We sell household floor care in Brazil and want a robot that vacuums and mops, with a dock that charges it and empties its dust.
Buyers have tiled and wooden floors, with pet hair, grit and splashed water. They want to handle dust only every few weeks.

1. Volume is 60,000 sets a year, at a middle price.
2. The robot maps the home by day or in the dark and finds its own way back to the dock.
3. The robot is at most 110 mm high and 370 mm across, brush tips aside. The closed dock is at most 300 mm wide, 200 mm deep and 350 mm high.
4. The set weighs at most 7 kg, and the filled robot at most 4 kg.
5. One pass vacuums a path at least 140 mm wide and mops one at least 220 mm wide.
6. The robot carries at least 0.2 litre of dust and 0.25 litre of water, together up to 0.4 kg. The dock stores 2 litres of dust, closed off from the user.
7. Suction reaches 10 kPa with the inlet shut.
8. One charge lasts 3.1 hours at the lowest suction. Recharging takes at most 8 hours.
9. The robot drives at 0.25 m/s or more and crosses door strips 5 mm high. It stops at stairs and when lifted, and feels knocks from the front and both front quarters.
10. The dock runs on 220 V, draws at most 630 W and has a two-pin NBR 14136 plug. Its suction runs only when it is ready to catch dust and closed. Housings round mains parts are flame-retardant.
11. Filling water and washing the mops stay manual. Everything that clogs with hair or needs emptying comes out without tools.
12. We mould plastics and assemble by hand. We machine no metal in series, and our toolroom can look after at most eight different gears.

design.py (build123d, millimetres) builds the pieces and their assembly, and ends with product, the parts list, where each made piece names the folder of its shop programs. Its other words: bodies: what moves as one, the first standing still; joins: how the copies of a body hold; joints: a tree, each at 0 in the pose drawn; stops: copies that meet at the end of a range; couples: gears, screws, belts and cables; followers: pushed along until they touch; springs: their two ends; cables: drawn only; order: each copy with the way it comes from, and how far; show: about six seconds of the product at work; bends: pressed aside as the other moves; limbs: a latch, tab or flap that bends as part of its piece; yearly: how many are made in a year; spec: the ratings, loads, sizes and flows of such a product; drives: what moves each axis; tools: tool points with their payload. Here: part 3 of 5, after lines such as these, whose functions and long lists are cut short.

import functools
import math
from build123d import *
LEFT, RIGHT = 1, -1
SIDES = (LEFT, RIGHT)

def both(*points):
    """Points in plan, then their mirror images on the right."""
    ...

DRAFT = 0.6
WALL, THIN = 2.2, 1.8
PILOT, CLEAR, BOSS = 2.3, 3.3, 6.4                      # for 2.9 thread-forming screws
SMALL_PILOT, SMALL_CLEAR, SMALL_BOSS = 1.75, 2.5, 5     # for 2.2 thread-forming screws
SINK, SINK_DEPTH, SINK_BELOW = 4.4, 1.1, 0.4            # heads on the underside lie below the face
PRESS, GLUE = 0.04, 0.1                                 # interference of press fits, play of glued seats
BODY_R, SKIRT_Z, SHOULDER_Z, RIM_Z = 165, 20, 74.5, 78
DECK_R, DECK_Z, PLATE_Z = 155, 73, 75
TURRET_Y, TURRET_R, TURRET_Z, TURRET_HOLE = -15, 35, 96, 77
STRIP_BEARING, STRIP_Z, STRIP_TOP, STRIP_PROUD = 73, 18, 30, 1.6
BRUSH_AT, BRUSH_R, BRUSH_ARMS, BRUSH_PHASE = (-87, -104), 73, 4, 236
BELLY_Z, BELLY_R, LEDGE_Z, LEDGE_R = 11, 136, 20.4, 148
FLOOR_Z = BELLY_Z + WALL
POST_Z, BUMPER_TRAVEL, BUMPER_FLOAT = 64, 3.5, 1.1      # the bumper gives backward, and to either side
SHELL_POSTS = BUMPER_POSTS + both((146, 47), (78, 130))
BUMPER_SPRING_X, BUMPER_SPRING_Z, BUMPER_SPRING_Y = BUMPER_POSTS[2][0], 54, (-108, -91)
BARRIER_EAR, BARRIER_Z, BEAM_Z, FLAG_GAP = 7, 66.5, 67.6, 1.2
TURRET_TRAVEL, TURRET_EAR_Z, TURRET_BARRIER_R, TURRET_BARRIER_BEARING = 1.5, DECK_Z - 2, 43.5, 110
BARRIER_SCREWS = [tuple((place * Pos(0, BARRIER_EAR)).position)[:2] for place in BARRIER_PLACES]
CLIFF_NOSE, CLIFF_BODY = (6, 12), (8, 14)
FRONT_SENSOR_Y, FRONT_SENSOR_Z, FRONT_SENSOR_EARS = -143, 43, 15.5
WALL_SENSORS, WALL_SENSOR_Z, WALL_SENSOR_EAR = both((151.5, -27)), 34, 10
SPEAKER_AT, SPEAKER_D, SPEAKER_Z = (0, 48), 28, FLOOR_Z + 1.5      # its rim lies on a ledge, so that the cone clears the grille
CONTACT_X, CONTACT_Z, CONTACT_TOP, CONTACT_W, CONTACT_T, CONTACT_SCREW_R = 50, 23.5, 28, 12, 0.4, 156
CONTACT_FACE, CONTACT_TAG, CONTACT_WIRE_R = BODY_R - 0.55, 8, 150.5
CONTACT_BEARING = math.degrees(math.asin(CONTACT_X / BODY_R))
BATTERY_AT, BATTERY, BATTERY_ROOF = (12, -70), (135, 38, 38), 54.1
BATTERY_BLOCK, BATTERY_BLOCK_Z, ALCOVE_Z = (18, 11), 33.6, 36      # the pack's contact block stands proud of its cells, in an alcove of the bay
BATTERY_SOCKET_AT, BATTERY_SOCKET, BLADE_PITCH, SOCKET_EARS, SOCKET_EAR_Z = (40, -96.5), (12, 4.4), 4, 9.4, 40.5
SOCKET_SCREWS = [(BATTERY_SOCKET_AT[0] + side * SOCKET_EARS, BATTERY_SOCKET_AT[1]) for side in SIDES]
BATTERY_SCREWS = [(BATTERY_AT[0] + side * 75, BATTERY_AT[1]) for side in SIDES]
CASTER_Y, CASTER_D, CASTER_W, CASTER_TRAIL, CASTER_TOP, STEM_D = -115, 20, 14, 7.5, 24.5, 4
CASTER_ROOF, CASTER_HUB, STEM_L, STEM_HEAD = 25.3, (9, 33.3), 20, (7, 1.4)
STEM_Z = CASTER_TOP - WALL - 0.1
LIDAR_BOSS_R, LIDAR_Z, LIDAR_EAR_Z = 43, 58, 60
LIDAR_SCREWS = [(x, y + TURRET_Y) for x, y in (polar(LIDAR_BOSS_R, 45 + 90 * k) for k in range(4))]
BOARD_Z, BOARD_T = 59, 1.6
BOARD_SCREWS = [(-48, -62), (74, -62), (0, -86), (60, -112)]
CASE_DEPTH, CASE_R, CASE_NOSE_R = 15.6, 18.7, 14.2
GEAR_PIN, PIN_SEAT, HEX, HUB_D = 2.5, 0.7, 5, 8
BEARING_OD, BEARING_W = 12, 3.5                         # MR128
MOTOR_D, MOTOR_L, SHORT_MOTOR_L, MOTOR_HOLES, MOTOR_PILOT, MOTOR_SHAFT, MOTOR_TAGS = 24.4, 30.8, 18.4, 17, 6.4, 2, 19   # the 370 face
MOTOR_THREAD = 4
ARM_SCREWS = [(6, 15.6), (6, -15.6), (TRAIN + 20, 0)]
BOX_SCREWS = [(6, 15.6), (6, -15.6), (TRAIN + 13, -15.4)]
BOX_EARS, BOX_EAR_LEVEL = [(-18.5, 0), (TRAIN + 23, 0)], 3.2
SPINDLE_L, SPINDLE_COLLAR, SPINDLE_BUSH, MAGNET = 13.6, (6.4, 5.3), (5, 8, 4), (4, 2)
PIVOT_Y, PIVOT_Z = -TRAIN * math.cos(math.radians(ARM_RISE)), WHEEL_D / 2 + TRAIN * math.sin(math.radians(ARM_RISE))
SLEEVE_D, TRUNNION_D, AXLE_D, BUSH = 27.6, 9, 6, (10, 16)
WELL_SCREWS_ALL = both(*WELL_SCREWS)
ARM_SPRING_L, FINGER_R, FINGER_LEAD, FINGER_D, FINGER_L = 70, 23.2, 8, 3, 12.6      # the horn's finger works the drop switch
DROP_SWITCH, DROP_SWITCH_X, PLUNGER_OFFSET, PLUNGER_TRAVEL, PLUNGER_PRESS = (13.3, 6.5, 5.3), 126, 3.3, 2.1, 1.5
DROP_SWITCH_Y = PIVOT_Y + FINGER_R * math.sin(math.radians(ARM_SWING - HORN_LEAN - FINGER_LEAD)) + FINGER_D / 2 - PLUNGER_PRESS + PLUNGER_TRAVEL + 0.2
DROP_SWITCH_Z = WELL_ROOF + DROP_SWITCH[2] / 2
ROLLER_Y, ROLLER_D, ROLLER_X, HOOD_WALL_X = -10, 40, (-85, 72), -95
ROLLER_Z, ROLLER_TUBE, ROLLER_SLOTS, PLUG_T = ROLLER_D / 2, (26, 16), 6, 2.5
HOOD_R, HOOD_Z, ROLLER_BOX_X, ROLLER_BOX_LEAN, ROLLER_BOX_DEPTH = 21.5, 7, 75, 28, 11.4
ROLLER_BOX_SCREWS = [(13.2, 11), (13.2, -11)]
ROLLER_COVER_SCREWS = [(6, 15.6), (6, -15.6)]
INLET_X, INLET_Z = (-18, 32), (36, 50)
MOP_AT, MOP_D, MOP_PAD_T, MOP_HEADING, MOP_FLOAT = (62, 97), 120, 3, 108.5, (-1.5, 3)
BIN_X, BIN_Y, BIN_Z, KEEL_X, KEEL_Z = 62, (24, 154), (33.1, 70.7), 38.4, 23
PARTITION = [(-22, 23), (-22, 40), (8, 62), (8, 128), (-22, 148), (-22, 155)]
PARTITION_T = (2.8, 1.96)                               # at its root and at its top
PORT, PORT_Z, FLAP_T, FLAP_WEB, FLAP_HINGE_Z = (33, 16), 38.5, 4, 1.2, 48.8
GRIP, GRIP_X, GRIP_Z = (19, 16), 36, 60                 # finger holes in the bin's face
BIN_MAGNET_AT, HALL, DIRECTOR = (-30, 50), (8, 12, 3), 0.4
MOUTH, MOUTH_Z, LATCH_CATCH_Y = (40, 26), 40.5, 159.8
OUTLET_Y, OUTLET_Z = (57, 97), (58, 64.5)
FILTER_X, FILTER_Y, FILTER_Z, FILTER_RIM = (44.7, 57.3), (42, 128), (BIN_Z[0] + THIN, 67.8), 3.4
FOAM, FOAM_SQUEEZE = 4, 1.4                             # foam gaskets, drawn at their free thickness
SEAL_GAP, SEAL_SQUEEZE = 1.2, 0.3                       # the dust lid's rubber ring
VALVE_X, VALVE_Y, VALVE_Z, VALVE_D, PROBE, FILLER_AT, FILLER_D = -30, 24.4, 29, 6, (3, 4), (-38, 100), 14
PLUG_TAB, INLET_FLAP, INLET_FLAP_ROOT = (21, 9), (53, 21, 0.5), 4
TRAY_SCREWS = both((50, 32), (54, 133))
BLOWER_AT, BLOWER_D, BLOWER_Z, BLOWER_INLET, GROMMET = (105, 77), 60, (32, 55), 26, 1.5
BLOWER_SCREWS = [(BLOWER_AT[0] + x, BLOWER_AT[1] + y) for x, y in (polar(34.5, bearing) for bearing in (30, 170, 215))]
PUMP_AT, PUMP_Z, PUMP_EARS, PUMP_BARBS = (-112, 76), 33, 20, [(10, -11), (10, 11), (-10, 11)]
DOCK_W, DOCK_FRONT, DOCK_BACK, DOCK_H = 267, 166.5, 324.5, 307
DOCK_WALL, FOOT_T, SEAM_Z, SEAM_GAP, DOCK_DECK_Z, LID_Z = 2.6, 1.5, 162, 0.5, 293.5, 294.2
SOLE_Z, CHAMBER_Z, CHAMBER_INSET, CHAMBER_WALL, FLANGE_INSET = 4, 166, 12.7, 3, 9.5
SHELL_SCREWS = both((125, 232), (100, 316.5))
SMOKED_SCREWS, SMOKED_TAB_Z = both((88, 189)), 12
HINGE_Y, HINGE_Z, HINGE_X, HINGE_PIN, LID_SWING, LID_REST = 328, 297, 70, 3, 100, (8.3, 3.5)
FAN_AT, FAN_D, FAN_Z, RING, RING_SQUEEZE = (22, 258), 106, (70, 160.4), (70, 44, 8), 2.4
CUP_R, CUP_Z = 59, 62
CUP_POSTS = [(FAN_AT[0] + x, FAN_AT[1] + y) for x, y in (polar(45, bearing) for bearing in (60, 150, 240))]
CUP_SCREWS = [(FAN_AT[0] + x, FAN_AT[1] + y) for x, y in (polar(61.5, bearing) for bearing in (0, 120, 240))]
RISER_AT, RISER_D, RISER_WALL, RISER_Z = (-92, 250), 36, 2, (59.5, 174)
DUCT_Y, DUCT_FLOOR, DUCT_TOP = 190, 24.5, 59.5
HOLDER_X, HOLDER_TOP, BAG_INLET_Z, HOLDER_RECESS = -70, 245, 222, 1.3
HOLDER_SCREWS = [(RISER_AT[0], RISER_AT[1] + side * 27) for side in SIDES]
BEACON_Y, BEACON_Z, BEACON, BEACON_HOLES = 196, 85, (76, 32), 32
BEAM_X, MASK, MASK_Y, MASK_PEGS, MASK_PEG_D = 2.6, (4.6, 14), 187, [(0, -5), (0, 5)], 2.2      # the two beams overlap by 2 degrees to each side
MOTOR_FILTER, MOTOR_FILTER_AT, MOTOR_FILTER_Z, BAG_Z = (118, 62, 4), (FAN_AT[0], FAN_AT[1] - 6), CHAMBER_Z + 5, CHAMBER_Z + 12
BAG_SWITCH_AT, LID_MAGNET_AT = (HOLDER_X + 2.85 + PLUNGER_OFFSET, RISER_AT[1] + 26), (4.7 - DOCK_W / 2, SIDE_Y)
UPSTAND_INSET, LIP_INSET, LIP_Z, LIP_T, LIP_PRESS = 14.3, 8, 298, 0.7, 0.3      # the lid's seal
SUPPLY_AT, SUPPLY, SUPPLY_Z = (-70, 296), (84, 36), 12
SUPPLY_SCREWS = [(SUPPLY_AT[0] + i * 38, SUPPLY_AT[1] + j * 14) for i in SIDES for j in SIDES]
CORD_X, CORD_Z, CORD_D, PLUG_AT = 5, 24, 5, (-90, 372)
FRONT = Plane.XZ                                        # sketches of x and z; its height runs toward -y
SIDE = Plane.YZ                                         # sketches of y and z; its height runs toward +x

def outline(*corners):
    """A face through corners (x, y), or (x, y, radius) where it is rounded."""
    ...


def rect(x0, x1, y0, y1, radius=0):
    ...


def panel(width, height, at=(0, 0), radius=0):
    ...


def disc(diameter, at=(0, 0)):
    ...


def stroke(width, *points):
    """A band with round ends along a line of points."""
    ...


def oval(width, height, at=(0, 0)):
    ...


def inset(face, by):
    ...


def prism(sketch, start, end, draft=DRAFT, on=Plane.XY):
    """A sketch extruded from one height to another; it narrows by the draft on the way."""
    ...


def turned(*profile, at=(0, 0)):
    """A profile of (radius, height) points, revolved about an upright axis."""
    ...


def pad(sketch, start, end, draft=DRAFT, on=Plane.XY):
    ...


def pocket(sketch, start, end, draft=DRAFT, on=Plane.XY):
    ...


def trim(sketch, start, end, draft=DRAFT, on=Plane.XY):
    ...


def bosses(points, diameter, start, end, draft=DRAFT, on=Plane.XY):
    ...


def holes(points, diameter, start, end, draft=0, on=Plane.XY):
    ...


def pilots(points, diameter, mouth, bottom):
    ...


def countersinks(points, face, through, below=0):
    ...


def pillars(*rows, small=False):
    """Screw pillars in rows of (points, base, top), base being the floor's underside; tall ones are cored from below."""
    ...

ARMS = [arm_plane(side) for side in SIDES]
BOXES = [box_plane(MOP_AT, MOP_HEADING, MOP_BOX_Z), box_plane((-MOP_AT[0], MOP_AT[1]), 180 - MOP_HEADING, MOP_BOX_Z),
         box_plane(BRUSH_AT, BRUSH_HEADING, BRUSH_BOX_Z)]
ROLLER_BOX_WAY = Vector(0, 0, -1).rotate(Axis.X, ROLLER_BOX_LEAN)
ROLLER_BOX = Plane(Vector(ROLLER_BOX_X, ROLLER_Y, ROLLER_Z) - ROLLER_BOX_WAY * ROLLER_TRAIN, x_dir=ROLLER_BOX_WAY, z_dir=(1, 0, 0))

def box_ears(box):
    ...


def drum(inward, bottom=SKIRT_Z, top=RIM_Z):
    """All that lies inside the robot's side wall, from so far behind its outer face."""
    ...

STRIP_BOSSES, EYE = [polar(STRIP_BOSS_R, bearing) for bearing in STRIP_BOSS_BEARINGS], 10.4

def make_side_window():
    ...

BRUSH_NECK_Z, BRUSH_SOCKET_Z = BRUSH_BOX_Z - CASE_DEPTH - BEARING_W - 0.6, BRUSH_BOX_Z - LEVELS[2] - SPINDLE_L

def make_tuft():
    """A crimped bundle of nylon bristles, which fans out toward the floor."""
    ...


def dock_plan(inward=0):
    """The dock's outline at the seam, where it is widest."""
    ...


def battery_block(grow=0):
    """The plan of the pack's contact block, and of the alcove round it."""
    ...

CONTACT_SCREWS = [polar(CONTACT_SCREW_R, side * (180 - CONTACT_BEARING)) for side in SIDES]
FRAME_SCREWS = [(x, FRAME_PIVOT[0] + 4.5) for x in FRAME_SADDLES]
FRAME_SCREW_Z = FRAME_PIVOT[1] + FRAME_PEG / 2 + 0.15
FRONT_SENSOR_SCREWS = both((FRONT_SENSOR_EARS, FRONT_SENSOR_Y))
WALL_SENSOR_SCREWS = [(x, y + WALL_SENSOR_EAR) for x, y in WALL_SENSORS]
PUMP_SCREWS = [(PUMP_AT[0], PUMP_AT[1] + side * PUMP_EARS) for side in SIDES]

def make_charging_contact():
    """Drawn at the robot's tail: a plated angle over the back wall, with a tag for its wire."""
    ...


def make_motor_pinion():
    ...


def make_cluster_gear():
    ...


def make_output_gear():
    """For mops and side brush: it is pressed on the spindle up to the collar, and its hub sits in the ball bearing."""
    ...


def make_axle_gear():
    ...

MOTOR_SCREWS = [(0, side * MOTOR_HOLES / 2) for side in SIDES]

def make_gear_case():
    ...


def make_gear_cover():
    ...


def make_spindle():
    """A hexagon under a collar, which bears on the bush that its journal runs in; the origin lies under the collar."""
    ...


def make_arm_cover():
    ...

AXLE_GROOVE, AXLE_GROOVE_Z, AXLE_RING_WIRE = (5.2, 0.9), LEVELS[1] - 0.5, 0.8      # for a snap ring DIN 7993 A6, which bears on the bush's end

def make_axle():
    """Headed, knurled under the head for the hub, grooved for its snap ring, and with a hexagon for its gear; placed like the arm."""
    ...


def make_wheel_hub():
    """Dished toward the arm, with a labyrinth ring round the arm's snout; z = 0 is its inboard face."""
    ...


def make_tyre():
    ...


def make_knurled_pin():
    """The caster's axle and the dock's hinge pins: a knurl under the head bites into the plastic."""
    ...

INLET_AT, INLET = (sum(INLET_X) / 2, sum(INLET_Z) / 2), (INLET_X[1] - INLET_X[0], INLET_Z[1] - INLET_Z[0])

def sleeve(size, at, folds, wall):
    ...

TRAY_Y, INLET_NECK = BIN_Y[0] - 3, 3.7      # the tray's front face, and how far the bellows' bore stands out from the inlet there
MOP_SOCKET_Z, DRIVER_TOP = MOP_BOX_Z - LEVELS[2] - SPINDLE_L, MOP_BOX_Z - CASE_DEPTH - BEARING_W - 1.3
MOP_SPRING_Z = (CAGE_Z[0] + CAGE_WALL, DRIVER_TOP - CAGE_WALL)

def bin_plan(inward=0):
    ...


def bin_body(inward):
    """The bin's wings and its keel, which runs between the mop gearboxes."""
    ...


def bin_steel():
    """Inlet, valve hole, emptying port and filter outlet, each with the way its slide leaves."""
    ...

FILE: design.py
def make_bin():
    """Dust on the left of the partition, water on the right."""
    with BuildPart() as tub:
        add(bin_body(0))
        add(bin_body(THIN), mode=Mode.SUBTRACT)
        add(prism(stroke(PARTITION_T[0], *PARTITION), KEEL_Z + 1, BIN_Z[1], 0.51) & bin_body(0.9))
        for side, y in zip(SIDES, FILTER_Y):      # the filter's guides
            guide = outline((BIN_X - 1.2, y), (FILTER_X[0], y), (FILTER_X[0], y + side * 3), (FILTER_X[0] - 1.9, y + side * 3), (FILTER_X[0] - 1.9, y - side * 1.9), (BIN_X - 1.2, y - side * 1.9))
            pad(guide, BIN_Z[0] + 1, FILTER_Z[1] - 2)
        bosses([BIN_MAGNET_AT], MAGNET[0] + 3.4, KEEL_Z + 1, KEEL_Z + MAGNET[1] + THIN)
        holes([BIN_MAGNET_AT], MAGNET[0] + GLUE, KEEL_Z, KEEL_Z + MAGNET[1])
        add([steel for steel, _ in bin_steel()], mode=Mode.SUBTRACT)
    return tub.part

def bin_side(side, from_wall, from_middle):
    """The bin's plan on one side of the partition, so far from the outer face and from the partition's middle."""
    line = [(PARTITION[0][0], 10), *PARTITION[1:-1], (PARTITION[-1][0], 170)]
    return (bin_plan(from_wall) - stroke(2 * from_middle, *line)).faces().sort_by(Axis.X)[-(side == LEFT)]


def bin_opening_plan(side, gap):
    return bin_side(side, THIN + gap, PARTITION_T[1] / 2 + gap)


def lid_rim(side, gap):
    """The rim by which a lid enters its chamber."""
    pad(bin_opening_plan(side, gap), BIN_Z[1] + DIRECTOR, BIN_Z[1] - 2.6)
    pocket(inset(bin_opening_plan(side, gap), 1.2), BIN_Z[1] - 2.6, BIN_Z[1], 0)


def make_dust_lid():
    with BuildPart() as lid:
        pad(bin_side(LEFT, 0, PARTITION_T[1] / 2), BIN_Z[1], BIN_Z[1] + THIN, 0)
        lid_rim(LEFT, SEAL_GAP)
        pad(rect(34, 44, BIN_Y[0] - 2.6, BIN_Y[0] + 1.5, 1), BIN_Z[1], BIN_Z[1] + THIN, 0)      # thumb tab
    return lid.part


def make_lid_seal():
    """Stretched round the dust lid's rim, it seals and grips in the bin."""
    with BuildPart() as seal:
        pad(bin_opening_plan(LEFT, -SEAL_SQUEEZE) - bin_opening_plan(LEFT, SEAL_GAP + 0.06), BIN_Z[1] - 2.2, BIN_Z[1], 0)
    return seal.part


def make_filter_gasket():
    """Stuck round the filter's clean face, it shuts the way past the filter."""
    width, height = FILTER_Y[1] - FILTER_Y[0] - 0.4, FILTER_Z[1] - FILTER_Z[0] - 0.2
    with BuildPart() as gasket:
        pad(panel(width, height, radius=1) - panel(width - 2 * FILTER_RIM, height - 2 * FILTER_RIM, radius=1), 0, FOAM, 0)
    return gasket.part


def make_tank_lid():
    """It covers the whole top of wall and partition, and is drawn standing on its energy director, which the weld melts down."""
    top, seam, (x, y) = BIN_Z[1] + THIN, bin_opening_plan(RIGHT, 0), FILLER_AT
    with BuildPart() as lid:
        pad(inset(seam, -THIN), BIN_Z[1] + DIRECTOR, top, 0)
        pad(inset(seam, -1.2) - inset(seam, -0.6), BIN_Z[1] + DIRECTOR, BIN_Z[1], 30)
        lid_rim(RIGHT, GLUE)
        # The filler, sunk with its plug's tab, and a scoop for a fingertip under the tab's end
        bosses([FILLER_AT], FILLER_D + 8, BIN_Z[1], top - 4, 0)
        pad(stroke(15, FILLER_AT, (x + PLUG_TAB[0] + 4, y)), BIN_Z[1], top - 2.8, 0)
        pad(stroke(15, (x + PLUG_TAB[0], y), (x + PLUG_TAB[0] + 4, y)), top - 2.8, top - 4.6, 0)
        holes([FILLER_AT], FILLER_D + 5, top, top - 1.4)
        pocket(stroke(12, FILLER_AT, (x + PLUG_TAB[0] + 4, y)), top, top - 1.4, 0)
        pocket(stroke(12, (x + PLUG_TAB[0], y), (x + PLUG_TAB[0] + 4, y)), top - 1.4, top - 3.2, 0)
        holes([FILLER_AT], FILLER_D, top, top - 4)
    return lid.part


def make_filler_plug():
    r = FILLER_D / 2
    with BuildPart() as plug:
        add(turned((0.5, 0), (r + 2.2, 0), (r + 2.2, -1.4), (r + 0.25, -1.4), (r + 0.25, -4.4), (r - 0.4, -5), (r - 1.6, -5), (r - 1.7, -1.4), (0.5, -1.4)))
        pad(rect(r, PLUG_TAB[0], -PLUG_TAB[1] / 2, PLUG_TAB[1] / 2, 1.5), 0, -1.4, 0)      # the pull tab
    return plug.part


LATCH_PAD, LATCH_PAD_Z, LATCH_Y, LATCH_TOOTH, LATCH_TRAVEL = (16, 8), 65.5, (BIN_Y[1] + 0.2, 161.8), 1.7, 2.2
LATCH_SPRING_Y, LATCH_SPRING_Z = sum(LATCH_Y) / 2, (MOUTH_Z + MOUTH[1] / 2 + 1.85, 70.3)
FLAP, BEAD, BEAD_Z = (MOUTH[0] - 1.8, MOUTH[1] - 1.4), 3, (FLAP_HINGE_Z + 2.2, MOUTH_Z + MOUTH[1] / 2 - 0.2)


def mouth_opening():
    return prism(panel(*MOUTH, (0, MOUTH_Z), 2.2), -BODY_R - 1, -140, on=FRONT)


def make_bin_face():
    """The bin's white face, with a collar that traps the flap's bead, a window for the latch, and two holes to hook fingers behind it."""
    half, top, keel = BIN_X + 0.3, BIN_Z[1] + THIN, KEEL_X
    with BuildPart() as face:
        add(drum(0))
        add(drum(WALL), mode=Mode.SUBTRACT)
        trim(outline((-half, top), (half, top), (half, CONTACT_TOP + 1.5), (keel, CONTACT_TOP + 1.5), (keel, KEEL_Z), (-keel, KEEL_Z), (-keel, CONTACT_TOP + 1.5), (-half, CONTACT_TOP + 1.5)), -145, -170, 0, FRONT)
        stand = [prism(panel(MOUTH[0] + 3.8, MOUTH[1] + 3.8, (0, MOUTH_Z), 4), -BODY_R, -BIN_Y[1] + 2, on=FRONT),
                 *[prism(rect(x - 0.9, x + 0.9, BIN_Z[0] + 3, BIN_Z[1] - 3), -BODY_R, -140, on=FRONT) for x in (-48, 48)]]
        add([(solid & drum(1)) - bin_body(0) for solid in stand])
        add(mouth_opening(), mode=Mode.SUBTRACT)
        add(prism(rect(-MOUTH[0] / 2 - 0.5, MOUTH[0] / 2 + 0.5, BEAD_Z[0] - 1.2, BEAD_Z[1] + 0.5), -BIN_Y[1] - FLAP_WEB + 0.3, -BODY_R - 1, on=FRONT) & drum(0))
        pocket(rect(-FLAP[0] / 2 - 0.1, FLAP[0] / 2 + 0.1, BEAD_Z[0] + 0.05, BEAD_Z[1] - 0.05), -BIN_Y[1], 4 - BODY_R, 0.51, FRONT)
        add([prism(panel(*GRIP, at, 5), -BODY_R, -150, 0, FRONT) & drum(-1) - drum(WALL + 0.1) for at in both((GRIP_X, GRIP_Z))], mode=Mode.SUBTRACT)
        pocket(panel(LATCH_PAD[0] + 0.4, LATCH_PAD[1] + LATCH_TRAVEL, (0, LATCH_PAD_Z - LATCH_TRAVEL / 2), 1), -BODY_R, -160, 0, FRONT)
    return face.part


def latch_bore():
    return prism(disc(4.4, (0, LATCH_SPRING_Y)), 57, LATCH_SPRING_Z[1])


def make_bin_latch():
    """It slides between the bin and its face; a fingertip pulls its tooth down from behind the top shell's rib."""
    (back, front), top = LATCH_Y, BIN_Z[1] + THIN - 0.2
    with BuildPart() as latch:
        pad(rect(-4, 4, 58, top), -front, -LATCH_CATCH_Y, 0, FRONT)
        pad(rect(-4, 4, 58, top), -LATCH_CATCH_Y, -back, on=FRONT)
        pad(panel(*LATCH_PAD, (0, LATCH_PAD_Z), 1), -front, 0.4 - BODY_R, 0, FRONT)
        pocket(panel(12, 4.6, (0, LATCH_PAD_Z + 0.4), 1.5), 0.4 - BODY_R, -front - 1, 3, FRONT)
        pad(outline((156, top - 1), (156, top - 0.1), (159, top + LATCH_TOOTH), (LATCH_CATCH_Y, top + LATCH_TOOTH), (LATCH_CATCH_Y, top - 1)), -3, 3, 0, SIDE)
        add(latch_bore(), mode=Mode.SUBTRACT)
    return latch.part


def on_bin_wall(y, side):
    """Leans what is drawn upright against y = 0 onto the bin's drafted wall: the rear one (side 1) or the front one."""
    return Pos(0, y, BIN_Z[1]) * Rot(-side * DRAFT, 0, 0) * Pos(0, 0, -BIN_Z[1])


def make_flap():
    """Thick enough to span the port under the robot's suction; the dock's lifts it on the thin web under its bead."""
    bottom, knee = MOUTH_Z - FLAP[1] / 2, FLAP_HINGE_Z - 1
    with BuildPart() as flap:
        pad(outline((0, bottom), (FLAP_T, bottom + 0.3), (FLAP_T, knee - 5), (FLAP_WEB, knee), (FLAP_WEB, BEAD_Z[0]), (BEAD, BEAD_Z[0]), (BEAD, BEAD_Z[1]), (0, BEAD_Z[1])),
            -FLAP[0] / 2, FLAP[0] / 2, 0, SIDE)
        trim(outline((-FLAP[0] / 2, bottom, 2), (FLAP[0] / 2, bottom, 2), (FLAP[0] / 2, BEAD_Z[1]), (-FLAP[0] / 2, BEAD_Z[1])), 0, -FLAP_T - 1, 1, FRONT)
    return flap.part


def make_inlet_flap():
    """A film that is taped in along its top edge: the air lifts it, and it keeps the dirt in when the bin is out."""
    with BuildPart() as flap:
        pad(panel(*INLET_FLAP[:2], radius=1.5), 0, INLET_FLAP[2], 0)
    return flap.part


def tray_steel():
    """The seats of the water inlet and of the bellows' neck."""
    window = panel(INLET[0] + 2 * INLET_NECK + 2, INLET[1] + 2 * INLET_NECK + 2, INLET_AT, INLET_NECK + 4)
    return [prism(sketch, -TRAY_Y + 1, -TRAY_Y - 3, 0, FRONT) for sketch in (disc(VALVE_D + GLUE, (VALVE_X, VALVE_Z)), window)]


def make_bin_tray():
    """The bay that the bin slides in."""
    def bay(out):
        whole = prism(rect(-BIN_X - out, BIN_X + out, TRAY_Y + 0.4 + THIN - out, 170, 1 + out), DECK_Z - 0.4, KEEL_Z - out + 0.1)
        return whole.cut(*[prism(rect(side * (KEEL_X + out - 0.1), side * 80, 0, 180), KEEL_Z - 3, BIN_Z[0] - out + 0.1) for side in SIDES])

    with BuildPart() as tray:
        add(bay(0.4 + THIN))
        add(bay(0.4), mode=Mode.SUBTRACT)
        pocket(rect(-80, 80, 138, 190), DECK_Z, 0)
        pocket(rect(-45, 45, 15, BIN_Y[0] + 1), DECK_Z, DECK_Z - 4)
        pocket(rect(BIN_X - 1, BIN_X + 5, OUTLET_Y[0] - 4.3, OUTLET_Y[1] + 4.3), DECK_Z, OUTLET_Z[0] - 4)
        for side in SIDES:      # runners under the bin's wings
            pad(rect(side * 43, side * 45, BIN_Y[0] + 6, 134), BIN_Z[0] - 0.3, BIN_Z[0] - 0.03, 0)
        countersinks(TRAY_SCREWS, BIN_Z[0] - 0.3, BIN_Z[0] - 0.3 - THIN)
        add(tray_steel(), mode=Mode.SUBTRACT)
    return tray.part


DUCT_X = BIN_X + 2.4


def air_duct_steel():
    return prism(rect(*OUTLET_Y, *OUTLET_Z, 1), DUCT_X, BLOWER_AT[0] + 14, on=SIDE)


def make_air_duct():
    """From the bin's filter to the blower's eye."""
    with BuildPart() as duct:
        pad(rect(DUCT_X - 1, BLOWER_AT[0] + 16, OUTLET_Y[0] - WALL, OUTLET_Y[1] + WALL, 0.5), OUTLET_Z[0] - 2, OUTLET_Z[1] + 2)
        trim(rect(50, 110, 40, 80), DUCT_X, 130, 0, SIDE)
        bosses([BLOWER_AT], BLOWER_INLET + 4, OUTLET_Z[0] - 2, BLOWER_Z[1], 0)
        bosses([BLOWER_AT], BLOWER_INLET - GLUE, BLOWER_Z[1], BLOWER_Z[1] - 3, 0)
        add(air_duct_steel(), mode=Mode.SUBTRACT)
        holes([BLOWER_AT], BLOWER_INLET - 3, BLOWER_Z[1] - 3, OUTLET_Z[0] + 1, 1.5)
    return duct.part


def make_duct_gasket():
    size = (OUTLET_Y[1] - OUTLET_Y[0], OUTLET_Z[1] - OUTLET_Z[0])
    with BuildPart() as gasket:
        pad(panel(size[0] + 7.6, size[1] + 7.6, radius=2) - panel(*size, radius=1), 0, FOAM, 0)
    return gasket.part


# ======== Dock, inside

def make_soleplate():
    with BuildPart() as sole:
        pad(dock_plan(DOCK_WALL + 1.9), FOOT_T, SOLE_Z, 0)
        bosses(CUP_POSTS, 9.4, SOLE_Z - 1, CUP_Z)
        holes(CUP_POSTS, 5.6, FOOT_T, CUP_Z - 10, DRAFT)
        pilots(CUP_POSTS, PILOT, CUP_Z, CUP_Z - 8.3)
        pillars((SMOKED_SCREWS, FOOT_T, SMOKED_TAB_Z), (SUPPLY_SCREWS, FOOT_T, SUPPLY_Z))
        for y in (215, 275):        # stiffening ribs
            pad(rect(25, 118, y - 0.7, y + 0.7), SOLE_Z - 1, SOLE_Z + 5)
        pad(duct_plan(WALL + 0.2), SOLE_Z, DUCT_FLOOR)      # the duct's floor, raised to just below the mouth so that little dirt settles
        pocket(duct_plan(2 * WALL + 0.2), FOOT_T, DUCT_FLOOR - WALL)
        countersinks(SHELL_SCREWS, FOOT_T, SOLE_Z, SINK_BELOW)
    return sole.part


def make_foot():
    with BuildPart() as foot:
        pad(disc(16), 0, FOOT_T, 0)
    return foot.part


SPIGOT_Y, SPIGOT_WALL = 168.5, 1.6
MOUTH_FOLDS = [(160, 4), (167, 1.8), (171, 1.8), (174, 3.6), (177, 1.8), (180, 3.6), (183, SPIGOT_WALL - 0.3), (DUCT_Y, SPIGOT_WALL - 0.3)]
DUCT_LINE = [(0, DUCT_Y - 30), (0, DUCT_Y + 22), RISER_AT]


def duct_plan(inward):
    return stroke(MOUTH[0] + 10 - 2 * inward, *DUCT_LINE) & rect(-150, 150, DUCT_Y + inward, 320)


def mouth_steel():
    return prism(panel(*MOUTH, (0, MOUTH_Z), 3), -SPIGOT_Y + 1, -DUCT_Y - 3.2, 0.51, FRONT)


def make_floor_duct():
    """A channel welded onto the soleplate, from the mouth to the riser; its spigot holds the mouth open against the suction."""
    with BuildPart() as duct:
        pad(duct_plan(0), SOLE_Z, DUCT_TOP)
        pocket(duct_plan(WALL), SOLE_Z, DUCT_TOP - WALL)
        pad(panel(MOUTH[0] + 2 * SPIGOT_WALL, MOUTH[1] + 2 * SPIGOT_WALL, (0, MOUTH_Z), 3 + SPIGOT_WALL), -DUCT_Y - 1, -SPIGOT_Y, 0.51, FRONT)
        bosses([RISER_AT], RISER_D + 4.4, DUCT_TOP, DUCT_TOP + 10)
        holes([RISER_AT], RISER_D + 0.3, DUCT_TOP + 10, DUCT_TOP, DRAFT)
        holes([RISER_AT], RISER_D - 4, DUCT_TOP, DUCT_TOP - WALL)
        add(mouth_steel(), mode=Mode.SUBTRACT)
    return duct.part


def make_mouth():
    """The rubber funnel that seals on the bin's face; it is stretched over the spigot's root, and its folds spring it forward."""
    with BuildPart() as mouth:
        sleeve(MOUTH, (0, MOUTH_Z), MOUTH_FOLDS, 1.6)
        add(drum(0.7), mode=Mode.SUBTRACT)
    return mouth.part


def make_riser():
    with BuildPart() as riser:
        with BuildSketch():
            Circle(RISER_D / 2)
            Circle(RISER_D / 2 - RISER_WALL, mode=Mode.SUBTRACT)
        extrude(amount=RISER_Z[1] - RISER_Z[0])
    return riser.part


def make_fan_cup():
    """It stands on the soleplate's posts, holds the fan between two foam rings and carries the bag chamber."""
    floor = CUP_Z + 2.4
    here = lambda points: [(x - FAN_AT[0], y - FAN_AT[1]) for x, y in points]
    with BuildPart() as cup:
        pad(disc(2 * CUP_R), CHAMBER_Z, CUP_Z)
        pocket(disc(2 * CUP_R - 2 * WALL), CHAMBER_Z, floor)
        bosses(here(CUP_SCREWS), BOSS + 0.4, CHAMBER_Z, CHAMBER_Z - 10)
        pilots(here(CUP_SCREWS), PILOT, CHAMBER_Z, CHAMBER_Z - 8.3)
        pad(disc(RING[0] + 4) - disc(RING[0] + 0.4), floor, floor + 3, 0)
        holes(here(CUP_POSTS), CLEAR, CUP_Z, floor)
        with PolarLocations(46.5, 12, start_angle=15):      # the exhaust leaves downward
            pocket(panel(15, 13, radius=3), CUP_Z, floor, 0)
        holes([(0, 0)], 30, CUP_Z, floor)
    return cup.part


def make_fan_ring():
    with BuildPart() as ring:
        pad(disc(RING[0]) - disc(RING[1]), 0, RING[2], 0)
    return ring.part


def make_bag_chamber():
    floor, flange, (filter_l, filter_w, filter_t) = CHAMBER_Z + 2.4, DOCK_DECK_Z + 2, MOTOR_FILTER
    root_top, switch = LIP_Z - LIP_T - 0.6, panel(DROP_SWITCH[0] + GLUE, DROP_SWITCH[2] + GLUE, BAG_SWITCH_AT)
    with BuildPart() as chamber:
        pad(dock_plan(CHAMBER_INSET), DOCK_DECK_Z, CHAMBER_Z)
        pad(dock_plan(FLANGE_INSET), DOCK_DECK_Z, flange, 0)
        pad(dock_plan(UPSTAND_INSET), flange, LIP_Z, 0)       # the gasket is stretched round this
        for side in SIDES:      # the hinge's knuckles, on whose back edges the open lid rests; they are full height from inside the shell's edge
            knuckle = outline((DOCK_BACK - 8, DOCK_DECK_Z), (HINGE_Y + LID_REST[0] + 0.1, DOCK_DECK_Z, 3), (HINGE_Y + LID_REST[0], HINGE_Z + LID_REST[1]),
                              (DOCK_BACK - 4, HINGE_Z + LID_REST[1], 3), (DOCK_BACK - 6.8, root_top), (DOCK_BACK - 8, root_top))
            add(prism(knuckle, side * HINGE_X - 6, side * HINGE_X + 6, 0, SIDE) & prism(panel(9.8, 40, (side * HINGE_X, HINGE_Y)), DOCK_DECK_Z, DOCK_H))
            pad(rect(side * HINGE_X - 12, side * HINGE_X + 12, DOCK_BACK - CHAMBER_INSET + 0.1, DOCK_BACK - 4.6, 1), DOCK_DECK_Z, root_top)
            pocket(rect(side * HINGE_X - 1.6, side * HINGE_X + 1.6, DOCK_BACK - 3.5, HINGE_Y + 15), DOCK_H, DOCK_DECK_Z)
            add(knuckle_steel(side), mode=Mode.SUBTRACT)
        pocket(dock_plan(CHAMBER_INSET + CHAMBER_WALL - 0.03), LIP_Z, floor)
        pad(holder_plan(WALL), CHAMBER_Z, CHAMBER_Z - HOLDER_RECESS, 0)
        pad(inset(switch, -1.4), CHAMBER_Z, CHAMBER_Z - 3, 0)      # the bag switch's collar
        pocket(switch, CHAMBER_Z - 3, floor, 0)
        pocket(holder_plan(0.3), floor, floor - HOLDER_RECESS, 0)      # the recess for the holder's gasket
        bosses(HOLDER_SCREWS, BOSS + 0.2, floor, CHAMBER_Z - 7)
        pilots(HOLDER_SCREWS, PILOT, floor, CHAMBER_Z - 5.8)
        r, top = RISER_D / 2 + 0.3, CHAMBER_Z - HOLDER_RECESS
        funnel = turned((r, top), (r + 5, top), (r + 4.8, top - 8), (r + 3.4, top - 8))
        for angle in range(0, 360, 60):     # ribs that steer the riser into its hole
            add(Pos(*RISER_AT) * Rot(0, 0, angle) * (funnel & prism(rect(0, 30, -0.8, 0.8), top, top - 9)))
        holes([RISER_AT], 2 * r, top, floor)
        holes(CUP_SCREWS, CLEAR, CHAMBER_Z, floor)
        pad(disc(RING[0] + 4, FAN_AT) - disc(RING[0] + 0.4, FAN_AT), CHAMBER_Z, CHAMBER_Z - 3, 0)
        for x in range(-16, 17, 8):     # the fan's grille
            pocket(oval(6, 2 * math.sqrt(21 ** 2 - x * x), (FAN_AT[0] + x, FAN_AT[1])), CHAMBER_Z, floor, 0)
        # The motor filter's frame, ribs under the filter, and ribs that hold the bag off it
        frame = panel(filter_l - 0.6, filter_w - 0.6, MOTOR_FILTER_AT, 2)
        pad(inset(frame, -1.6) - frame, floor - 1, MOTOR_FILTER_Z + filter_t)
        for x in (-44, -26, 26, 44):
            pad(panel(1.5, 40, (MOTOR_FILTER_AT[0] + x, MOTOR_FILTER_AT[1])), floor, MOTOR_FILTER_Z, 0)
        for side in SIDES:
            pad(panel(1.3, 40, (MOTOR_FILTER_AT[0] + side * (filter_l / 2 + 0.5), MOTOR_FILTER_AT[1])), MOTOR_FILTER_Z + filter_t, BAG_Z, 0)
    return chamber.part


def make_motor_filter():
    """Open-cell foam over the fan's grille: it catches what passes the bag."""
    with BuildPart() as foam:
        pad(panel(*MOTOR_FILTER[:2], radius=2), 0, MOTOR_FILTER[2], 0)
    return foam.part


def knuckle_steel(side):
    return prism(disc(HINGE_PIN + 0.2, (HINGE_Y, HINGE_Z)), side * (HINGE_X - 6), side * (HINGE_X + 6), 0, SIDE)


def make_lid_gasket():
    """A collar with a thin lip, which the lid's own weight bends; the suction then presses the lip up against the lid."""
    with BuildPart() as gasket:
        pad(dock_plan(CHAMBER_INSET), DOCK_DECK_Z + 2, LIP_Z, 0)
        pad(dock_plan(LIP_INSET), LIP_Z - LIP_T, LIP_Z, 0)
        pocket(dock_plan(UPSTAND_INSET + 0.1), DOCK_DECK_Z, LIP_Z, 0)
    return gasket.part


CARD, CARD_GAP = (56, 2), 1.85      # the bag's collar, and how far it stands off the holder on the foam ring


def holder_plan(grow=0):
    (x, y), half = RISER_AT, 21.5 + grow
    return outline((x - half, y - half, 20 + grow), (HOLDER_X + grow, y - half), (HOLDER_X + grow, y + half), (x - half, y + half, 20 + grow))


def make_holder_gasket():
    """Under the bag holder and round the riser, so that no dust gets past the bag."""
    with BuildPart() as gasket:
        pad(holder_plan() - disc(RISER_D - 1, RISER_AT), 0, 2, 0)
    return gasket.part


def make_card_gasket():
    with BuildPart() as gasket:
        pad(disc(39) - disc(30), 0, FOAM, 0)
    return gasket.part


def holder_steel():
    return prism(disc(30, (RISER_AT[1], BAG_INLET_Z)), HOLDER_X + 1, HOLDER_X - 3.4, 0, SIDE)


def make_bag_holder():
    """The riser's head: it turns the dirt into the bag, whose card slides down its rails."""
    floor, y, plan, lip = CHAMBER_Z + 2.4, RISER_AT[1], holder_plan(), CARD_GAP + CARD[1] + 0.05
    with BuildPart() as holder:
        pad(plan, floor, HOLDER_TOP)
        for side in SIDES:
            rail = [(-3, 20), (-3, 31.4), (lip + 3, 31.4), (lip + 3, 24), (lip, 24), (lip, CARD[0] / 2 + 0.2), (0, CARD[0] / 2 + 0.2), (0, 20)]
            pad(outline(*[(HOLDER_X + a, y + side * b) for a, b in rail]), floor, HOLDER_TOP - 4, 0.51)
        pad(stroke(9, *HOLDER_SCREWS), floor, floor + 2.4, 0)
        pocket(inset(plan, WALL), floor, HOLDER_TOP - WALL)
        holes(HOLDER_SCREWS, CLEAR, floor, floor + 2.4)
        add(holder_steel(), mode=Mode.SUBTRACT)
    return holder.part


def make_acoustic_pad():
    with BuildPart() as fleece:
        pad(panel(60, 100, radius=3), 0, 10, 0)
    return fleece.part


def make_beacon_board():
    with BuildPart() as board:
        with BuildSketch():
            Rectangle(*BEACON)
            add([*[disc(2.7, at) for at in both((BEACON_HOLES, 0))], *[disc(MASK_PEG_D, at) for at in MASK_PEGS]], mode=Mode.SUBTRACT)
        extrude(amount=BOARD_T)
    return board.part


def make_beacon_mask():
    """A wall between the two infrared diodes, and a bar before them: each is seen from its own side of the docking line only."""
    depth = BEACON_Y - MASK_Y
    with BuildPart() as mask:
        pad(panel(*MASK), depth, depth - 1.5, 0)
        pad(stroke(1.5, *MASK_PEGS), depth - 1.5, 0)
        bosses(MASK_PEGS, MASK_PEG_D + 1, depth - 1.5, 0)
        bosses(MASK_PEGS, MASK_PEG_D - GLUE, 0, -BOARD_T - 0.4, 0)
    return mask.part


# ======== Springs: wire, outside diameter and fitted length

ARM_SPRING = (0.9, 7, ARM_SPRING_L)
BUMPER_SPRING = (0.5, 6, BUMPER_SPRING_Y[1] - BUMPER_SPRING_Y[0])
MOP_SPRING = (0.55, 11.1, MOP_SPRING_Z[1] - MOP_SPRING_Z[0])
TURRET_SPRING = (0.45, 7.1, TURRET_EAR_Z - LIDAR_EAR_Z)
LATCH_SPRING = (0.4, 3.9, LATCH_SPRING_Z[1] - LATCH_SPRING_Z[0])


def coil(wire, outside, length):
    with BuildPart() as spring:
        pad(disc(outside) - disc(outside - 2 * wire), 0, length, 0)
    return spring.part


def make_arm_spring():
    return coil(*ARM_SPRING)


def make_bumper_spring():
    return coil(*BUMPER_SPRING)


def make_mop_spring():
    return coil(*MOP_SPRING)


def make_turret_spring():
    return coil(*TURRET_SPRING)


def make_latch_spring():
    return coil(*LATCH_SPRING)


# ======== Bought parts, to their sizes; a screw's origin is on the face that bears, or the top of a countersunk head

def solid_of(*profile):
    with BuildPart() as part:
        add(turned(*profile))
    return part.part


def screw(d, length, head, height):
    with BuildPart() as part:
        add(turned((0, height), (head * 0.33, height), (head / 2, height * 0.5), (head / 2, 0), (d / 2, 0), (d / 2, d * 0.8 - length), (d * 0.1, -length), (0, -length)))
        with PolarLocations(0, 2, angular_range=180):
            pocket(panel(d, d * 0.22), height, height * 0.3, 0)
    return part.part


def make_machine_screw():
    return solid_of((0, 2.4), (1.6, 2.4), (2.8, 1.05), (2.8, 0), (1.5, 0), (1.5, -4.65), (1.15, -5), (0, -5))


def make_sunk_screw():
    with BuildPart() as part:
        add(turned((0, 0), (SINK / 2, 0), (1.1, -SINK_DEPTH), (1.1, -4.8), (0.2, -6.5), (0, -6.5)))
        with PolarLocations(0, 2, angular_range=180):
            pocket(panel(2.2, 0.5), 0, -0.8, 0)
    return part.part


def make_washer_screw():
    return solid_of((0, 2.3), (1.4, 2.3), (2.1, 0.7), (4.8, 0.7), (4.8, 0), (1.1, 0), (1.1, -4.8), (0.2, -6.5), (0, -6.5))


def dowel(d, length):
    return solid_of((0, 0), (d * 0.4, 0), (d / 2, d / 10), (d / 2, length - d / 10), (d * 0.4, length), (0, length))


def tube(bore, outside, length):
    return solid_of((bore / 2, 0), (outside / 2, 0), (outside / 2, length), (bore / 2, length))


def make_axle_ring():
    with BuildPart() as ring:
        Torus((AXLE_GROOVE[0] + AXLE_RING_WIRE) / 2, AXLE_RING_WIRE / 2)
        pocket(rect(0, AXLE_D, -0.5, 0.5), -AXLE_RING_WIRE, AXLE_RING_WIRE, 0)
    return ring.part


def motor_can(length, encoder=False):
    with BuildPart() as can:
        pad(disc(MOTOR_D), 0, -length, 0)
        pad(disc(MOTOR_PILOT), 0, 1.6, 0)
        for side in SIDES:      # terminals
            pad(panel(2, 0.6, (0, side * MOTOR_TAGS / 2)), -length, -length - 2, 0)
        if encoder:
            pad(disc(MOTOR_D - 0.6), -length - 1, -length - 2, 0)
            pad(panel(4, 9, (9.2, 0)), -length - 2, -length - 5, 0)
        holes([(0, 0)], MOTOR_SHAFT + 0.1, 2, -length - 3)
        holes(MOTOR_SCREWS, 3, 0, -MOTOR_THREAD)
    return can.part


def motor_rotor(length, encoder=False):
    with BuildPart() as rotor:
        pad(disc(MOTOR_SHAFT), 11, -length - (4 if encoder else 0), 0)
        if encoder:     # the encoder's magnet
            pad(disc(13), -length - 2.6, -length - 4.6, 0)
    return rotor.part


def make_battery():
    x, y = BATTERY_SOCKET_AT
    with BuildPart() as pack:
        pad(panel(BATTERY[1], BATTERY[2], (BATTERY_AT[1], FLOOR_Z + BATTERY[2] / 2), 9), BATTERY_AT[0] - BATTERY[0] / 2, BATTERY_AT[0] + BATTERY[0] / 2, 0, SIDE)
        pad(battery_block(), FLOOR_Z, BATTERY_BLOCK_Z, 0)       # it holds the contacts and the protection board
        for k in (-1, 0, 1):
            pocket(panel(0.6, 3.2, (x + k * BLADE_PITCH, y)), BATTERY_BLOCK_Z, BATTERY_BLOCK_Z - 6, 0)
    return pack.part


def make_battery_socket():
    """Its three blades plug into the pack as that is pushed up into the bay."""
    with BuildPart() as socket:
        pad(panel(*BATTERY_SOCKET, radius=0.5), BATTERY_BLOCK_Z, SOCKET_EAR_Z + 3, 0)
        pad(stroke(5, *both((SOCKET_EARS, 0))), SOCKET_EAR_Z, SOCKET_EAR_Z + 1.6, 0)
        holes(both((SOCKET_EARS, 0)), SMALL_CLEAR, SOCKET_EAR_Z, SOCKET_EAR_Z + 2)
        for k in (-1, 0, 1):
            pad(panel(0.6, 2.8, (k * BLADE_PITCH, 0)), BATTERY_BLOCK_Z, BATTERY_BLOCK_Z - 5, 0)
    return socket.part


LIDAR_HEAD_Z, LIDAR_MOTOR = (70.5, 91.5), (-46, 0)


def make_lidar_base():
    screws = [(x, y - TURRET_Y) for x, y in LIDAR_SCREWS]
    with BuildPart() as base:
        pad(disc(66), LIDAR_Z, LIDAR_HEAD_Z[0] - 0.5, 0)
        pad(stroke(28, (-20, 0), LIDAR_MOTOR), LIDAR_Z, LIDAR_HEAD_Z[0] - 2, 0)
        bosses([LIDAR_MOTOR], MOTOR_D, LIDAR_Z, LIDAR_Z - 9, 0)
        for at in screws:
            pad(stroke(8, (0, 0), at), LIDAR_Z, LIDAR_EAR_Z, 0)
        holes(screws, SMALL_CLEAR, LIDAR_Z, LIDAR_EAR_Z)
        holes([(0, 0)], 30.1, LIDAR_Z + 3, LIDAR_HEAD_Z[0])
    return base.part


def make_lidar_head():
    with BuildPart() as head:
        pad(disc(62), *LIDAR_HEAD_Z, 0)
        fillet(head.edges().sort_by(Axis.Z)[-1], 2)
        pad(disc(30), LIDAR_Z + 3.1, LIDAR_HEAD_Z[0], 0)
        for x, d in ((-11, 6), (11, 8.5)):      # laser and lens
            pocket(disc(d, (x, 82)), 32, 24, 0, FRONT)
    return head.part


def make_blower_housing():
    (low, high), r = BLOWER_Z, BLOWER_D / 2
    screws = [(x - BLOWER_AT[0], y - BLOWER_AT[1]) for x, y in BLOWER_SCREWS]
    with BuildPart() as housing:
        pad(disc(BLOWER_D), low, high, 0)
        pad(rect(0, r + 5, -22, 1), low + 5, high, 0)
        for at in screws:
            pad(stroke(7, (0, 0), at), low + 2, low + 4, 0)
        pocket(disc(BLOWER_D - 3), low + 9, high - 3.4, 0)
        pocket(rect(0, r + 5, -20.5, -0.5), low + 7, high - 2, 0)
        holes([(0, 0)], BLOWER_INLET, high, high - 4)
        holes([(0, 0)], 4.1, low + 2, low + 10)
        holes(screws, CLEAR, low, low + 4)
    return housing.part


def impeller(diameter, low, high, shaft, foot):
    with BuildPart() as wheel:
        pad(disc(diameter), low, low + 1.5, 0)
        pad(disc(shaft), foot, low, 0)
        with PolarLocations(0, 9):
            pad(stroke(1, (diameter * 0.2, 0), (diameter * 0.38, diameter * 0.28)), low + 1, high, 0)
    return wheel.part


def make_blower_impeller():
    return impeller(48, BLOWER_Z[0] + 9.5, BLOWER_Z[1] - 4.5, 4, BLOWER_Z[0] + 2.1)


def make_fan_housing():
    low, high = FAN_Z
    with BuildPart() as fan:
        add(turned((0, low - 4), (RING[1] / 2, low - 4), (RING[1] / 2, low), (RING[0] / 2, low), (RING[0] / 2 + 2, high - 42), (FAN_D / 2, high - 36),
                   (FAN_D / 2, high - 5), (FAN_D / 2 - 6, high), (RING[1] / 2, high), (RING[1] / 2, high + 3), (17, high + 3), (17, high - 3),
                   (FAN_D / 2 - 6, high - 3), (FAN_D / 2 - 2, high - 7), (FAN_D / 2 - 2, high - 20), (4.05, high - 20), (4.05, low + 4), (0, low + 4)))
        with PolarLocations(45, 8):
            holes([(0, 0)], 10, high - 19, high - 44)
    return fan.part


def make_fan_rotor():
    return impeller(92, FAN_Z[1] - 19, FAN_Z[1] - 5, 8, FAN_Z[0] + 4.1)


def make_pump():
    with BuildPart() as pump:
        pad(panel(28, 30, radius=6), 0, 16, 0)
        pad(oval(15.4, 20), 16, 36, 0)
        pad(stroke(7, (0, -PUMP_EARS), (0, PUMP_EARS)), 0, 2, 0)
        holes([(0, -PUMP_EARS), (0, PUMP_EARS)], CLEAR, 0, 2)
        bosses(PUMP_BARBS, 3, 16, 21, 0)
    return pump.part


def make_speaker():
    return solid_of((0, -1), (12, -0.6), (12, 0), (SPEAKER_D / 2, 0), (SPEAKER_D / 2, -1.2), (11, -3.2), (6.75, -3.2), (6.75, -5), (0, -5))

def make_cliff_sensor():
    seat = LEDGE_Z + WALL
    with BuildPart() as sensor:
        pad(panel(*CLIFF_NOSE), LEDGE_Z + 0.2, seat, 0)
        pad(panel(*CLIFF_BODY), seat, seat + 9, 0)
        holes([(0, -3), (0, 3)], 4, LEDGE_Z, seat)
    return sensor.part


def make_hall_switch():
    with BuildPart() as switch:
        pad(panel(*HALL[:2], radius=0.5), 0, -HALL[2], 0)
    return switch.part


def make_wall_sensor():
    with BuildPart() as sensor:
        pad(panel(6, 12, radius=1), 0, 24, 0)
        pad(stroke(6, (0, 0), (0, WALL_SENSOR_EAR)), 0, 1.6, 0)
        holes([(0, WALL_SENSOR_EAR)], SMALL_CLEAR, 0, 2)
    return sensor.part


def make_front_sensor():
    with BuildPart() as sensor:
        pad(panel(25, 12, radius=1.5), 0, 18, 0)
        pad(stroke(6, *both((FRONT_SENSOR_EARS, 0))), 0, 1.6, 0)
        holes(both((FRONT_SENSOR_EARS, 0)), SMALL_CLEAR, 0, 2)
        holes(both((6, 9)), 7, 6, 4, on=FRONT)
    return sensor.part


def make_light_barrier():
    with BuildPart() as barrier:
        pad(panel(10, 6), BARRIER_Z - 1.6, DECK_Z, 0)
        pad(stroke(5.6, (0, 0), (0, BARRIER_EAR)), BARRIER_Z - 1.6, BARRIER_Z, 0)
        pocket(panel(4, 7, (0, -0.5)), BARRIER_Z - 2, DECK_Z - 2.5, 0)
        holes([(0, BARRIER_EAR)], SMALL_CLEAR, 60, DECK_Z)
    return barrier.part


def make_drop_switch():
    length, height, thickness = DROP_SWITCH
    with BuildPart() as switch:
        pad(panel(length, thickness), 0, height, 0)
        holes([(PLUNGER_OFFSET, 0)], 1.9, 0, PLUNGER_TRAVEL + 2.2)
        for x in (-4, 0, 4):
            pad(panel(1.2, 0.5, (x, 0)), height, height + 3.5, 0)
    return switch.part


def make_drop_plunger():
    """The arm's finger presses it in the last 4 mm of the wheel's drop; in the dock, the bag's card does."""
    with BuildPart() as plunger:
        bosses([(PLUNGER_OFFSET, 0)], 1.8, -PLUNGER_TRAVEL - 0.2, 2, 0)
    return plunger.part


def make_water_inlet():
    """An elbow whose probe enters the seal of the tank's valve and opens it; its barb points to the robot's right."""
    with BuildPart() as elbow:
        pad(disc(VALVE_D), -BIN_Y[0], -BIN_Y[0] + 8.5, 0, FRONT)
        pad(disc(PROBE[0]), -VALVE_Y - PROBE[1], -BIN_Y[0], 0, FRONT)
        pad(disc(3, (BIN_Y[0] - 6, 0)), 0, -9, 0, SIDE)
        holes([(0, 0)], 1.6, -VALVE_Y - PROBE[1], -BIN_Y[0] + 6.8, on=FRONT)
        holes([(BIN_Y[0] - 6, 0)], 1.6, 0, -9, on=SIDE)
    return elbow.part


def make_tank_valve():
    return solid_of((PROBE[0] / 2, 0), (VALVE_D / 2, 0), (VALVE_D / 2, 7), (0.8, 7), (0.8, PROBE[1] + 0.8), (PROBE[0] / 2, PROBE[1] + 0.8))


def make_filter():
    low, high = FILTER_Z[0] + FILTER_RIM, FILTER_Z[1] - FILTER_RIM
    with BuildPart() as cassette:
        pad(rect(FILTER_X[0] + 0.1, FILTER_X[1], FILTER_Y[0] + 0.1, FILTER_Y[1] - 0.1), *FILTER_Z, 0)
        pocket(rect(FILTER_Y[0] + FILTER_RIM, FILTER_Y[1] - FILTER_RIM, low, high), FILTER_X[1], FILTER_X[1] - 4, 0, SIDE)
        add([prism(rect(y, y + 2, low, high), *FILTER_X, 0, SIDE) for y in range(FILTER_Y[0] + 4, FILTER_Y[1] - 4, 4)], mode=Mode.SUBTRACT)      # the pleats
    return cassette.part


def make_dust_bag():
    y, floor = RISER_AT[1], CHAMBER_Z + 2.4
    plan = outline((HOLDER_X + 8, 191, 8), (0, 185, 150), (66, 191, 100), (113, 205, 10), (113, 306, 8), (HOLDER_X + 8, 306, 8))
    with BuildPart() as bag:
        pad(plan, BAG_Z, DOCK_DECK_Z, 0)
        fillet(bag.faces().sort_by(Axis.Z)[-1].edges(), 6)
        pocket(inset(plan, 3), BAG_Z + 2, DOCK_DECK_Z - 3, 0)
        pad(panel(CARD[0], HOLDER_TOP + 12 - floor, (y, (HOLDER_TOP + 12 + floor) / 2), 1), HOLDER_X + CARD_GAP, HOLDER_X + CARD_GAP + CARD[1], 0, SIDE)
        pad(disc(38, (y, BAG_INLET_Z)), HOLDER_X + CARD_GAP + 1, HOLDER_X + 9, 0, SIDE)
        holes([(y, BAG_INLET_Z)], 30, HOLDER_X, HOLDER_X + 12, on=SIDE)
    return bag.part


def make_supply():
    with BuildPart() as supply:
        pad(panel(*SUPPLY, radius=1), 0, BOARD_T, 0)
        pad(panel(SUPPLY[0] - 16, SUPPLY[1], radius=2), BOARD_T, 24, 0)
        for side in SIDES:      # the sealed entries of its leads
            pad(panel(8, 16, (side * 37, 0)), BOARD_T, 11, 0)
        holes([(x - SUPPLY_AT[0], y - SUPPLY_AT[1]) for x, y in SUPPLY_SCREWS], CLEAR, 0, BOARD_T)
    return supply.part


def make_cord_grip():
    """Strain relief bushing for a hole of 10 with flats 9 apart."""
    with BuildPart() as grip:
        add(turned((0, 5.6), (6.5, 5.6), (6.5, 0), (4.9, 0), (4.9, -DOCK_WALL - 0.2), (5.5, -DOCK_WALL - 0.2), (4.1, -8.4), (0, -8.4)))
        trim(panel(14, 8.8), -9, 6, 0)
        holes([(0, 0)], CORD_D, -9, 6)
    return grip.part


def make_lamp():
    with BuildPart() as lamp:
        add(turned((0, 0), (1.9, 0), (1.9, 1), (1.5, 1), (1.5, 3.7), (1, 4.8), (0, 5.16)))
        pad(panel(3, 0.5), 0, -4, 0)
    return lamp.part


def make_mains_plug():
    """Flat two-pin plug, NBR 14136, lying on the floor."""
    with BuildPart() as plug:
        pad(outline((-17.6, 6.8), (-13, 0), (13, 0), (17.6, 6.8), (13, 13.6), (-13, 13.6)), 0, 18, 0, FRONT)
        pad(oval(24, 13.6, (0, 6.8)), 18, 36, 8, FRONT)
        bosses(both((9.5, 6.8)), 4, 0, -19, 0, FRONT)
    return plug.part


# ======== Places

def facing(point, way):
    return Plane(point, z_dir=way).location


def down_at(points, z):
    """Screws that are driven down from a height."""
    return [Pos(*at, z) for at in points]


def up_at(points, z):
    return [Pos(*at, z) * Rot(180, 0, 0) for at in points]


def on_plane(plane, points, z):
    return [plane.location * Pos(*at, z) for at in points]


X, Y, UP, DOWN = (1, 0, 0), (0, 1, 0), (0, 0, 1), (0, 0, -1)
AHEAD, RIGHTWARD = (0, -1, 0), (-1, 0, 0)
TRAINS = [*ARMS, *BOXES]                    # left and right wheel, left and right mop, side brush
MOTORS = [*TRAINS, ROLLER_BOX]
MOPS = both(MOP_AT)
ALONG_ROLLER = Plane((ROLLER_X[0], ROLLER_Y, ROLLER_Z), x_dir=ROLLER_BOX_WAY, z_dir=(1, 0, 0)).location
BRUSH_PLACE = Pos(*BRUSH_AT) * Rot(0, 0, BRUSH_PHASE)
DROP_SWITCHES = [Plane((side * DROP_SWITCH_X, DROP_SWITCH_Y, DROP_SWITCH_Z), x_dir=(side, 0, 0), z_dir=(0, 1, 0)).location for side in SIDES]
BAG_SWITCH = Plane((*BAG_SWITCH_AT, CHAMBER_Z + 2), x_dir=RIGHTWARD, z_dir=DOWN).location
HALL_SWITCHES = [Pos(*BIN_MAGNET_AT, KEEL_Z - 0.3 - THIN), Pos(LID_MAGNET_AT[0] + 3.6, LID_MAGNET_AT[1], DOCK_DECK_Z - 2.4)]      # under the bin, and under the dock's lid
MAGNETS = [*((*at, MOP_SOCKET_Z - MAGNET[1]) for at in MOPS), (*BRUSH_AT, BRUSH_SOCKET_Z - MAGNET[1]), (0, CASTER_Y, STEM_Z + STEM_L),
           (*BIN_MAGNET_AT, KEEL_Z), (*LID_MAGNET_AT, LID_Z)]
INLET_FLAP_Y, INLET_FLAP_Z = BIN_Y[0] + THIN, INLET_Z[0] - 1.5 + INLET_FLAP[1] / 2
PIN_TIP_Y = (CONTACT_FACE + CONTACT_T + 3 - CONTACT_X * math.sin(math.radians(CONTACT_BEARING))) / math.cos(math.radians(CONTACT_BEARING))

SCREWS = {      # each kind of screw, by what it holds
    "Housing screw": {
        "wheel housings": down_at(WELL_SCREWS_ALL, PIVOT_Z + WALL),
        "gearboxes": [place for box in BOXES for place in down_at(box_ears(box), box.origin.Z - BOX_EAR_LEVEL)],
        "blower": down_at(BLOWER_SCREWS, BLOWER_Z[0] + 4),
        "pump": down_at(PUMP_SCREWS, PUMP_Z + 2),
        "top shell": up_at(SHELL_POSTS, POST_Z - WALL),
        "supply": down_at(SUPPLY_SCREWS, SUPPLY_Z + BOARD_T),
        "smoked front": down_at(SMOKED_SCREWS, SMOKED_TAB_Z + 2.3),
        "fan cup": down_at(CUP_POSTS, CUP_Z + 2.4),
        "bag chamber": down_at(CUP_SCREWS, CHAMBER_Z + 2.4),
        "bag holder": down_at(HOLDER_SCREWS, CHAMBER_Z + 4.8)},
    "Small screw": {
        "sensors": down_at(FRONT_SENSOR_SCREWS, FRONT_SENSOR_Z + 1.6) + down_at(WALL_SENSOR_SCREWS, WALL_SENSOR_Z + 1.6),
        "contacts": down_at(CONTACT_SCREWS, CONTACT_TOP + CONTACT_T),
        "lidar": up_at(LIDAR_SCREWS, LIDAR_Z),
        "barriers": up_at(BARRIER_SCREWS, BARRIER_Z - 1.6),
        "battery socket": down_at(SOCKET_SCREWS, SOCKET_EAR_Z + 1.6),
        "beacon": [facing((x, BEACON_Y + BOARD_T, z), (0, 1, 0)) for x, z in both((BEACON_HOLES, BEACON_Z))]},
    "Board screw": {"main board": down_at(BOARD_SCREWS, BOARD_Z + BOARD_T + 1.4)},
    "Washer screw": {"roller frame": down_at(FRAME_SCREWS, FRAME_SCREW_Z)},
    "Sunk screw": {
        **{f"cover {k}": on_plane(train, ARM_SCREWS if k < 2 else BOX_SCREWS, CASE_DEPTH + THIN) for k, train in enumerate(TRAINS)},
        "cover 5": on_plane(ROLLER_BOX, ROLLER_COVER_SCREWS, ROLLER_BOX_DEPTH + THIN),
        "roller case": on_plane(ROLLER_BOX, ROLLER_BOX_SCREWS, THIN),
        "tray": down_at(TRAY_SCREWS, BIN_Z[0] - 0.3),
        "strip": up_at(STRIP_BOSSES, STRIP_Z),
        "battery": up_at(BATTERY_SCREWS, BELLY_Z + SINK_BELOW),
        "lower shell": up_at(SHELL_SCREWS, FOOT_T + SINK_BELOW)},
    "Motor screw": {f"motor {k}": on_plane(motor, MOTOR_SCREWS, THIN) for k, motor in enumerate(MOTORS)}}


def screw_places(kind):
    return [place for places in SCREWS[kind].values() for place in places]


def screws(*jobs):
    """The names of the screws that do these jobs."""
    return [f"{kind}-{number}" for kind, groups in SCREWS.items()
            for number, job in enumerate((job for job, places in groups.items() for _ in places), 1) if job in jobs]


if __name__ == "__main__":
    side_window, tuft, contact = make_side_window(), make_tuft(), make_charging_contact()
    pinion, cluster, output, axle_gear, spindle = make_motor_pinion(), make_cluster_gear(), make_output_gear(), make_axle_gear(), make_spindle()
    gear_case, gear_cover, arm_cover, axle, hub, tyre = make_gear_case(), make_gear_cover(), make_arm_cover(), make_axle(), make_wheel_hub(), make_tyre()
    wheel_can, wheel_rotor, can, rotor = motor_can(MOTOR_L, True), motor_rotor(MOTOR_L, True), motor_can(MOTOR_L), motor_rotor(MOTOR_L)
    gear_pin, bush, axle_ring, knurled_pin = dowel(GEAR_PIN, 16), tube(AXLE_D, *BUSH), make_axle_ring(), make_knurled_pin()
    inner_ring, outer_ring = tube(HUB_D, 9.95, BEARING_W), tube(10.05, BEARING_OD, BEARING_W)
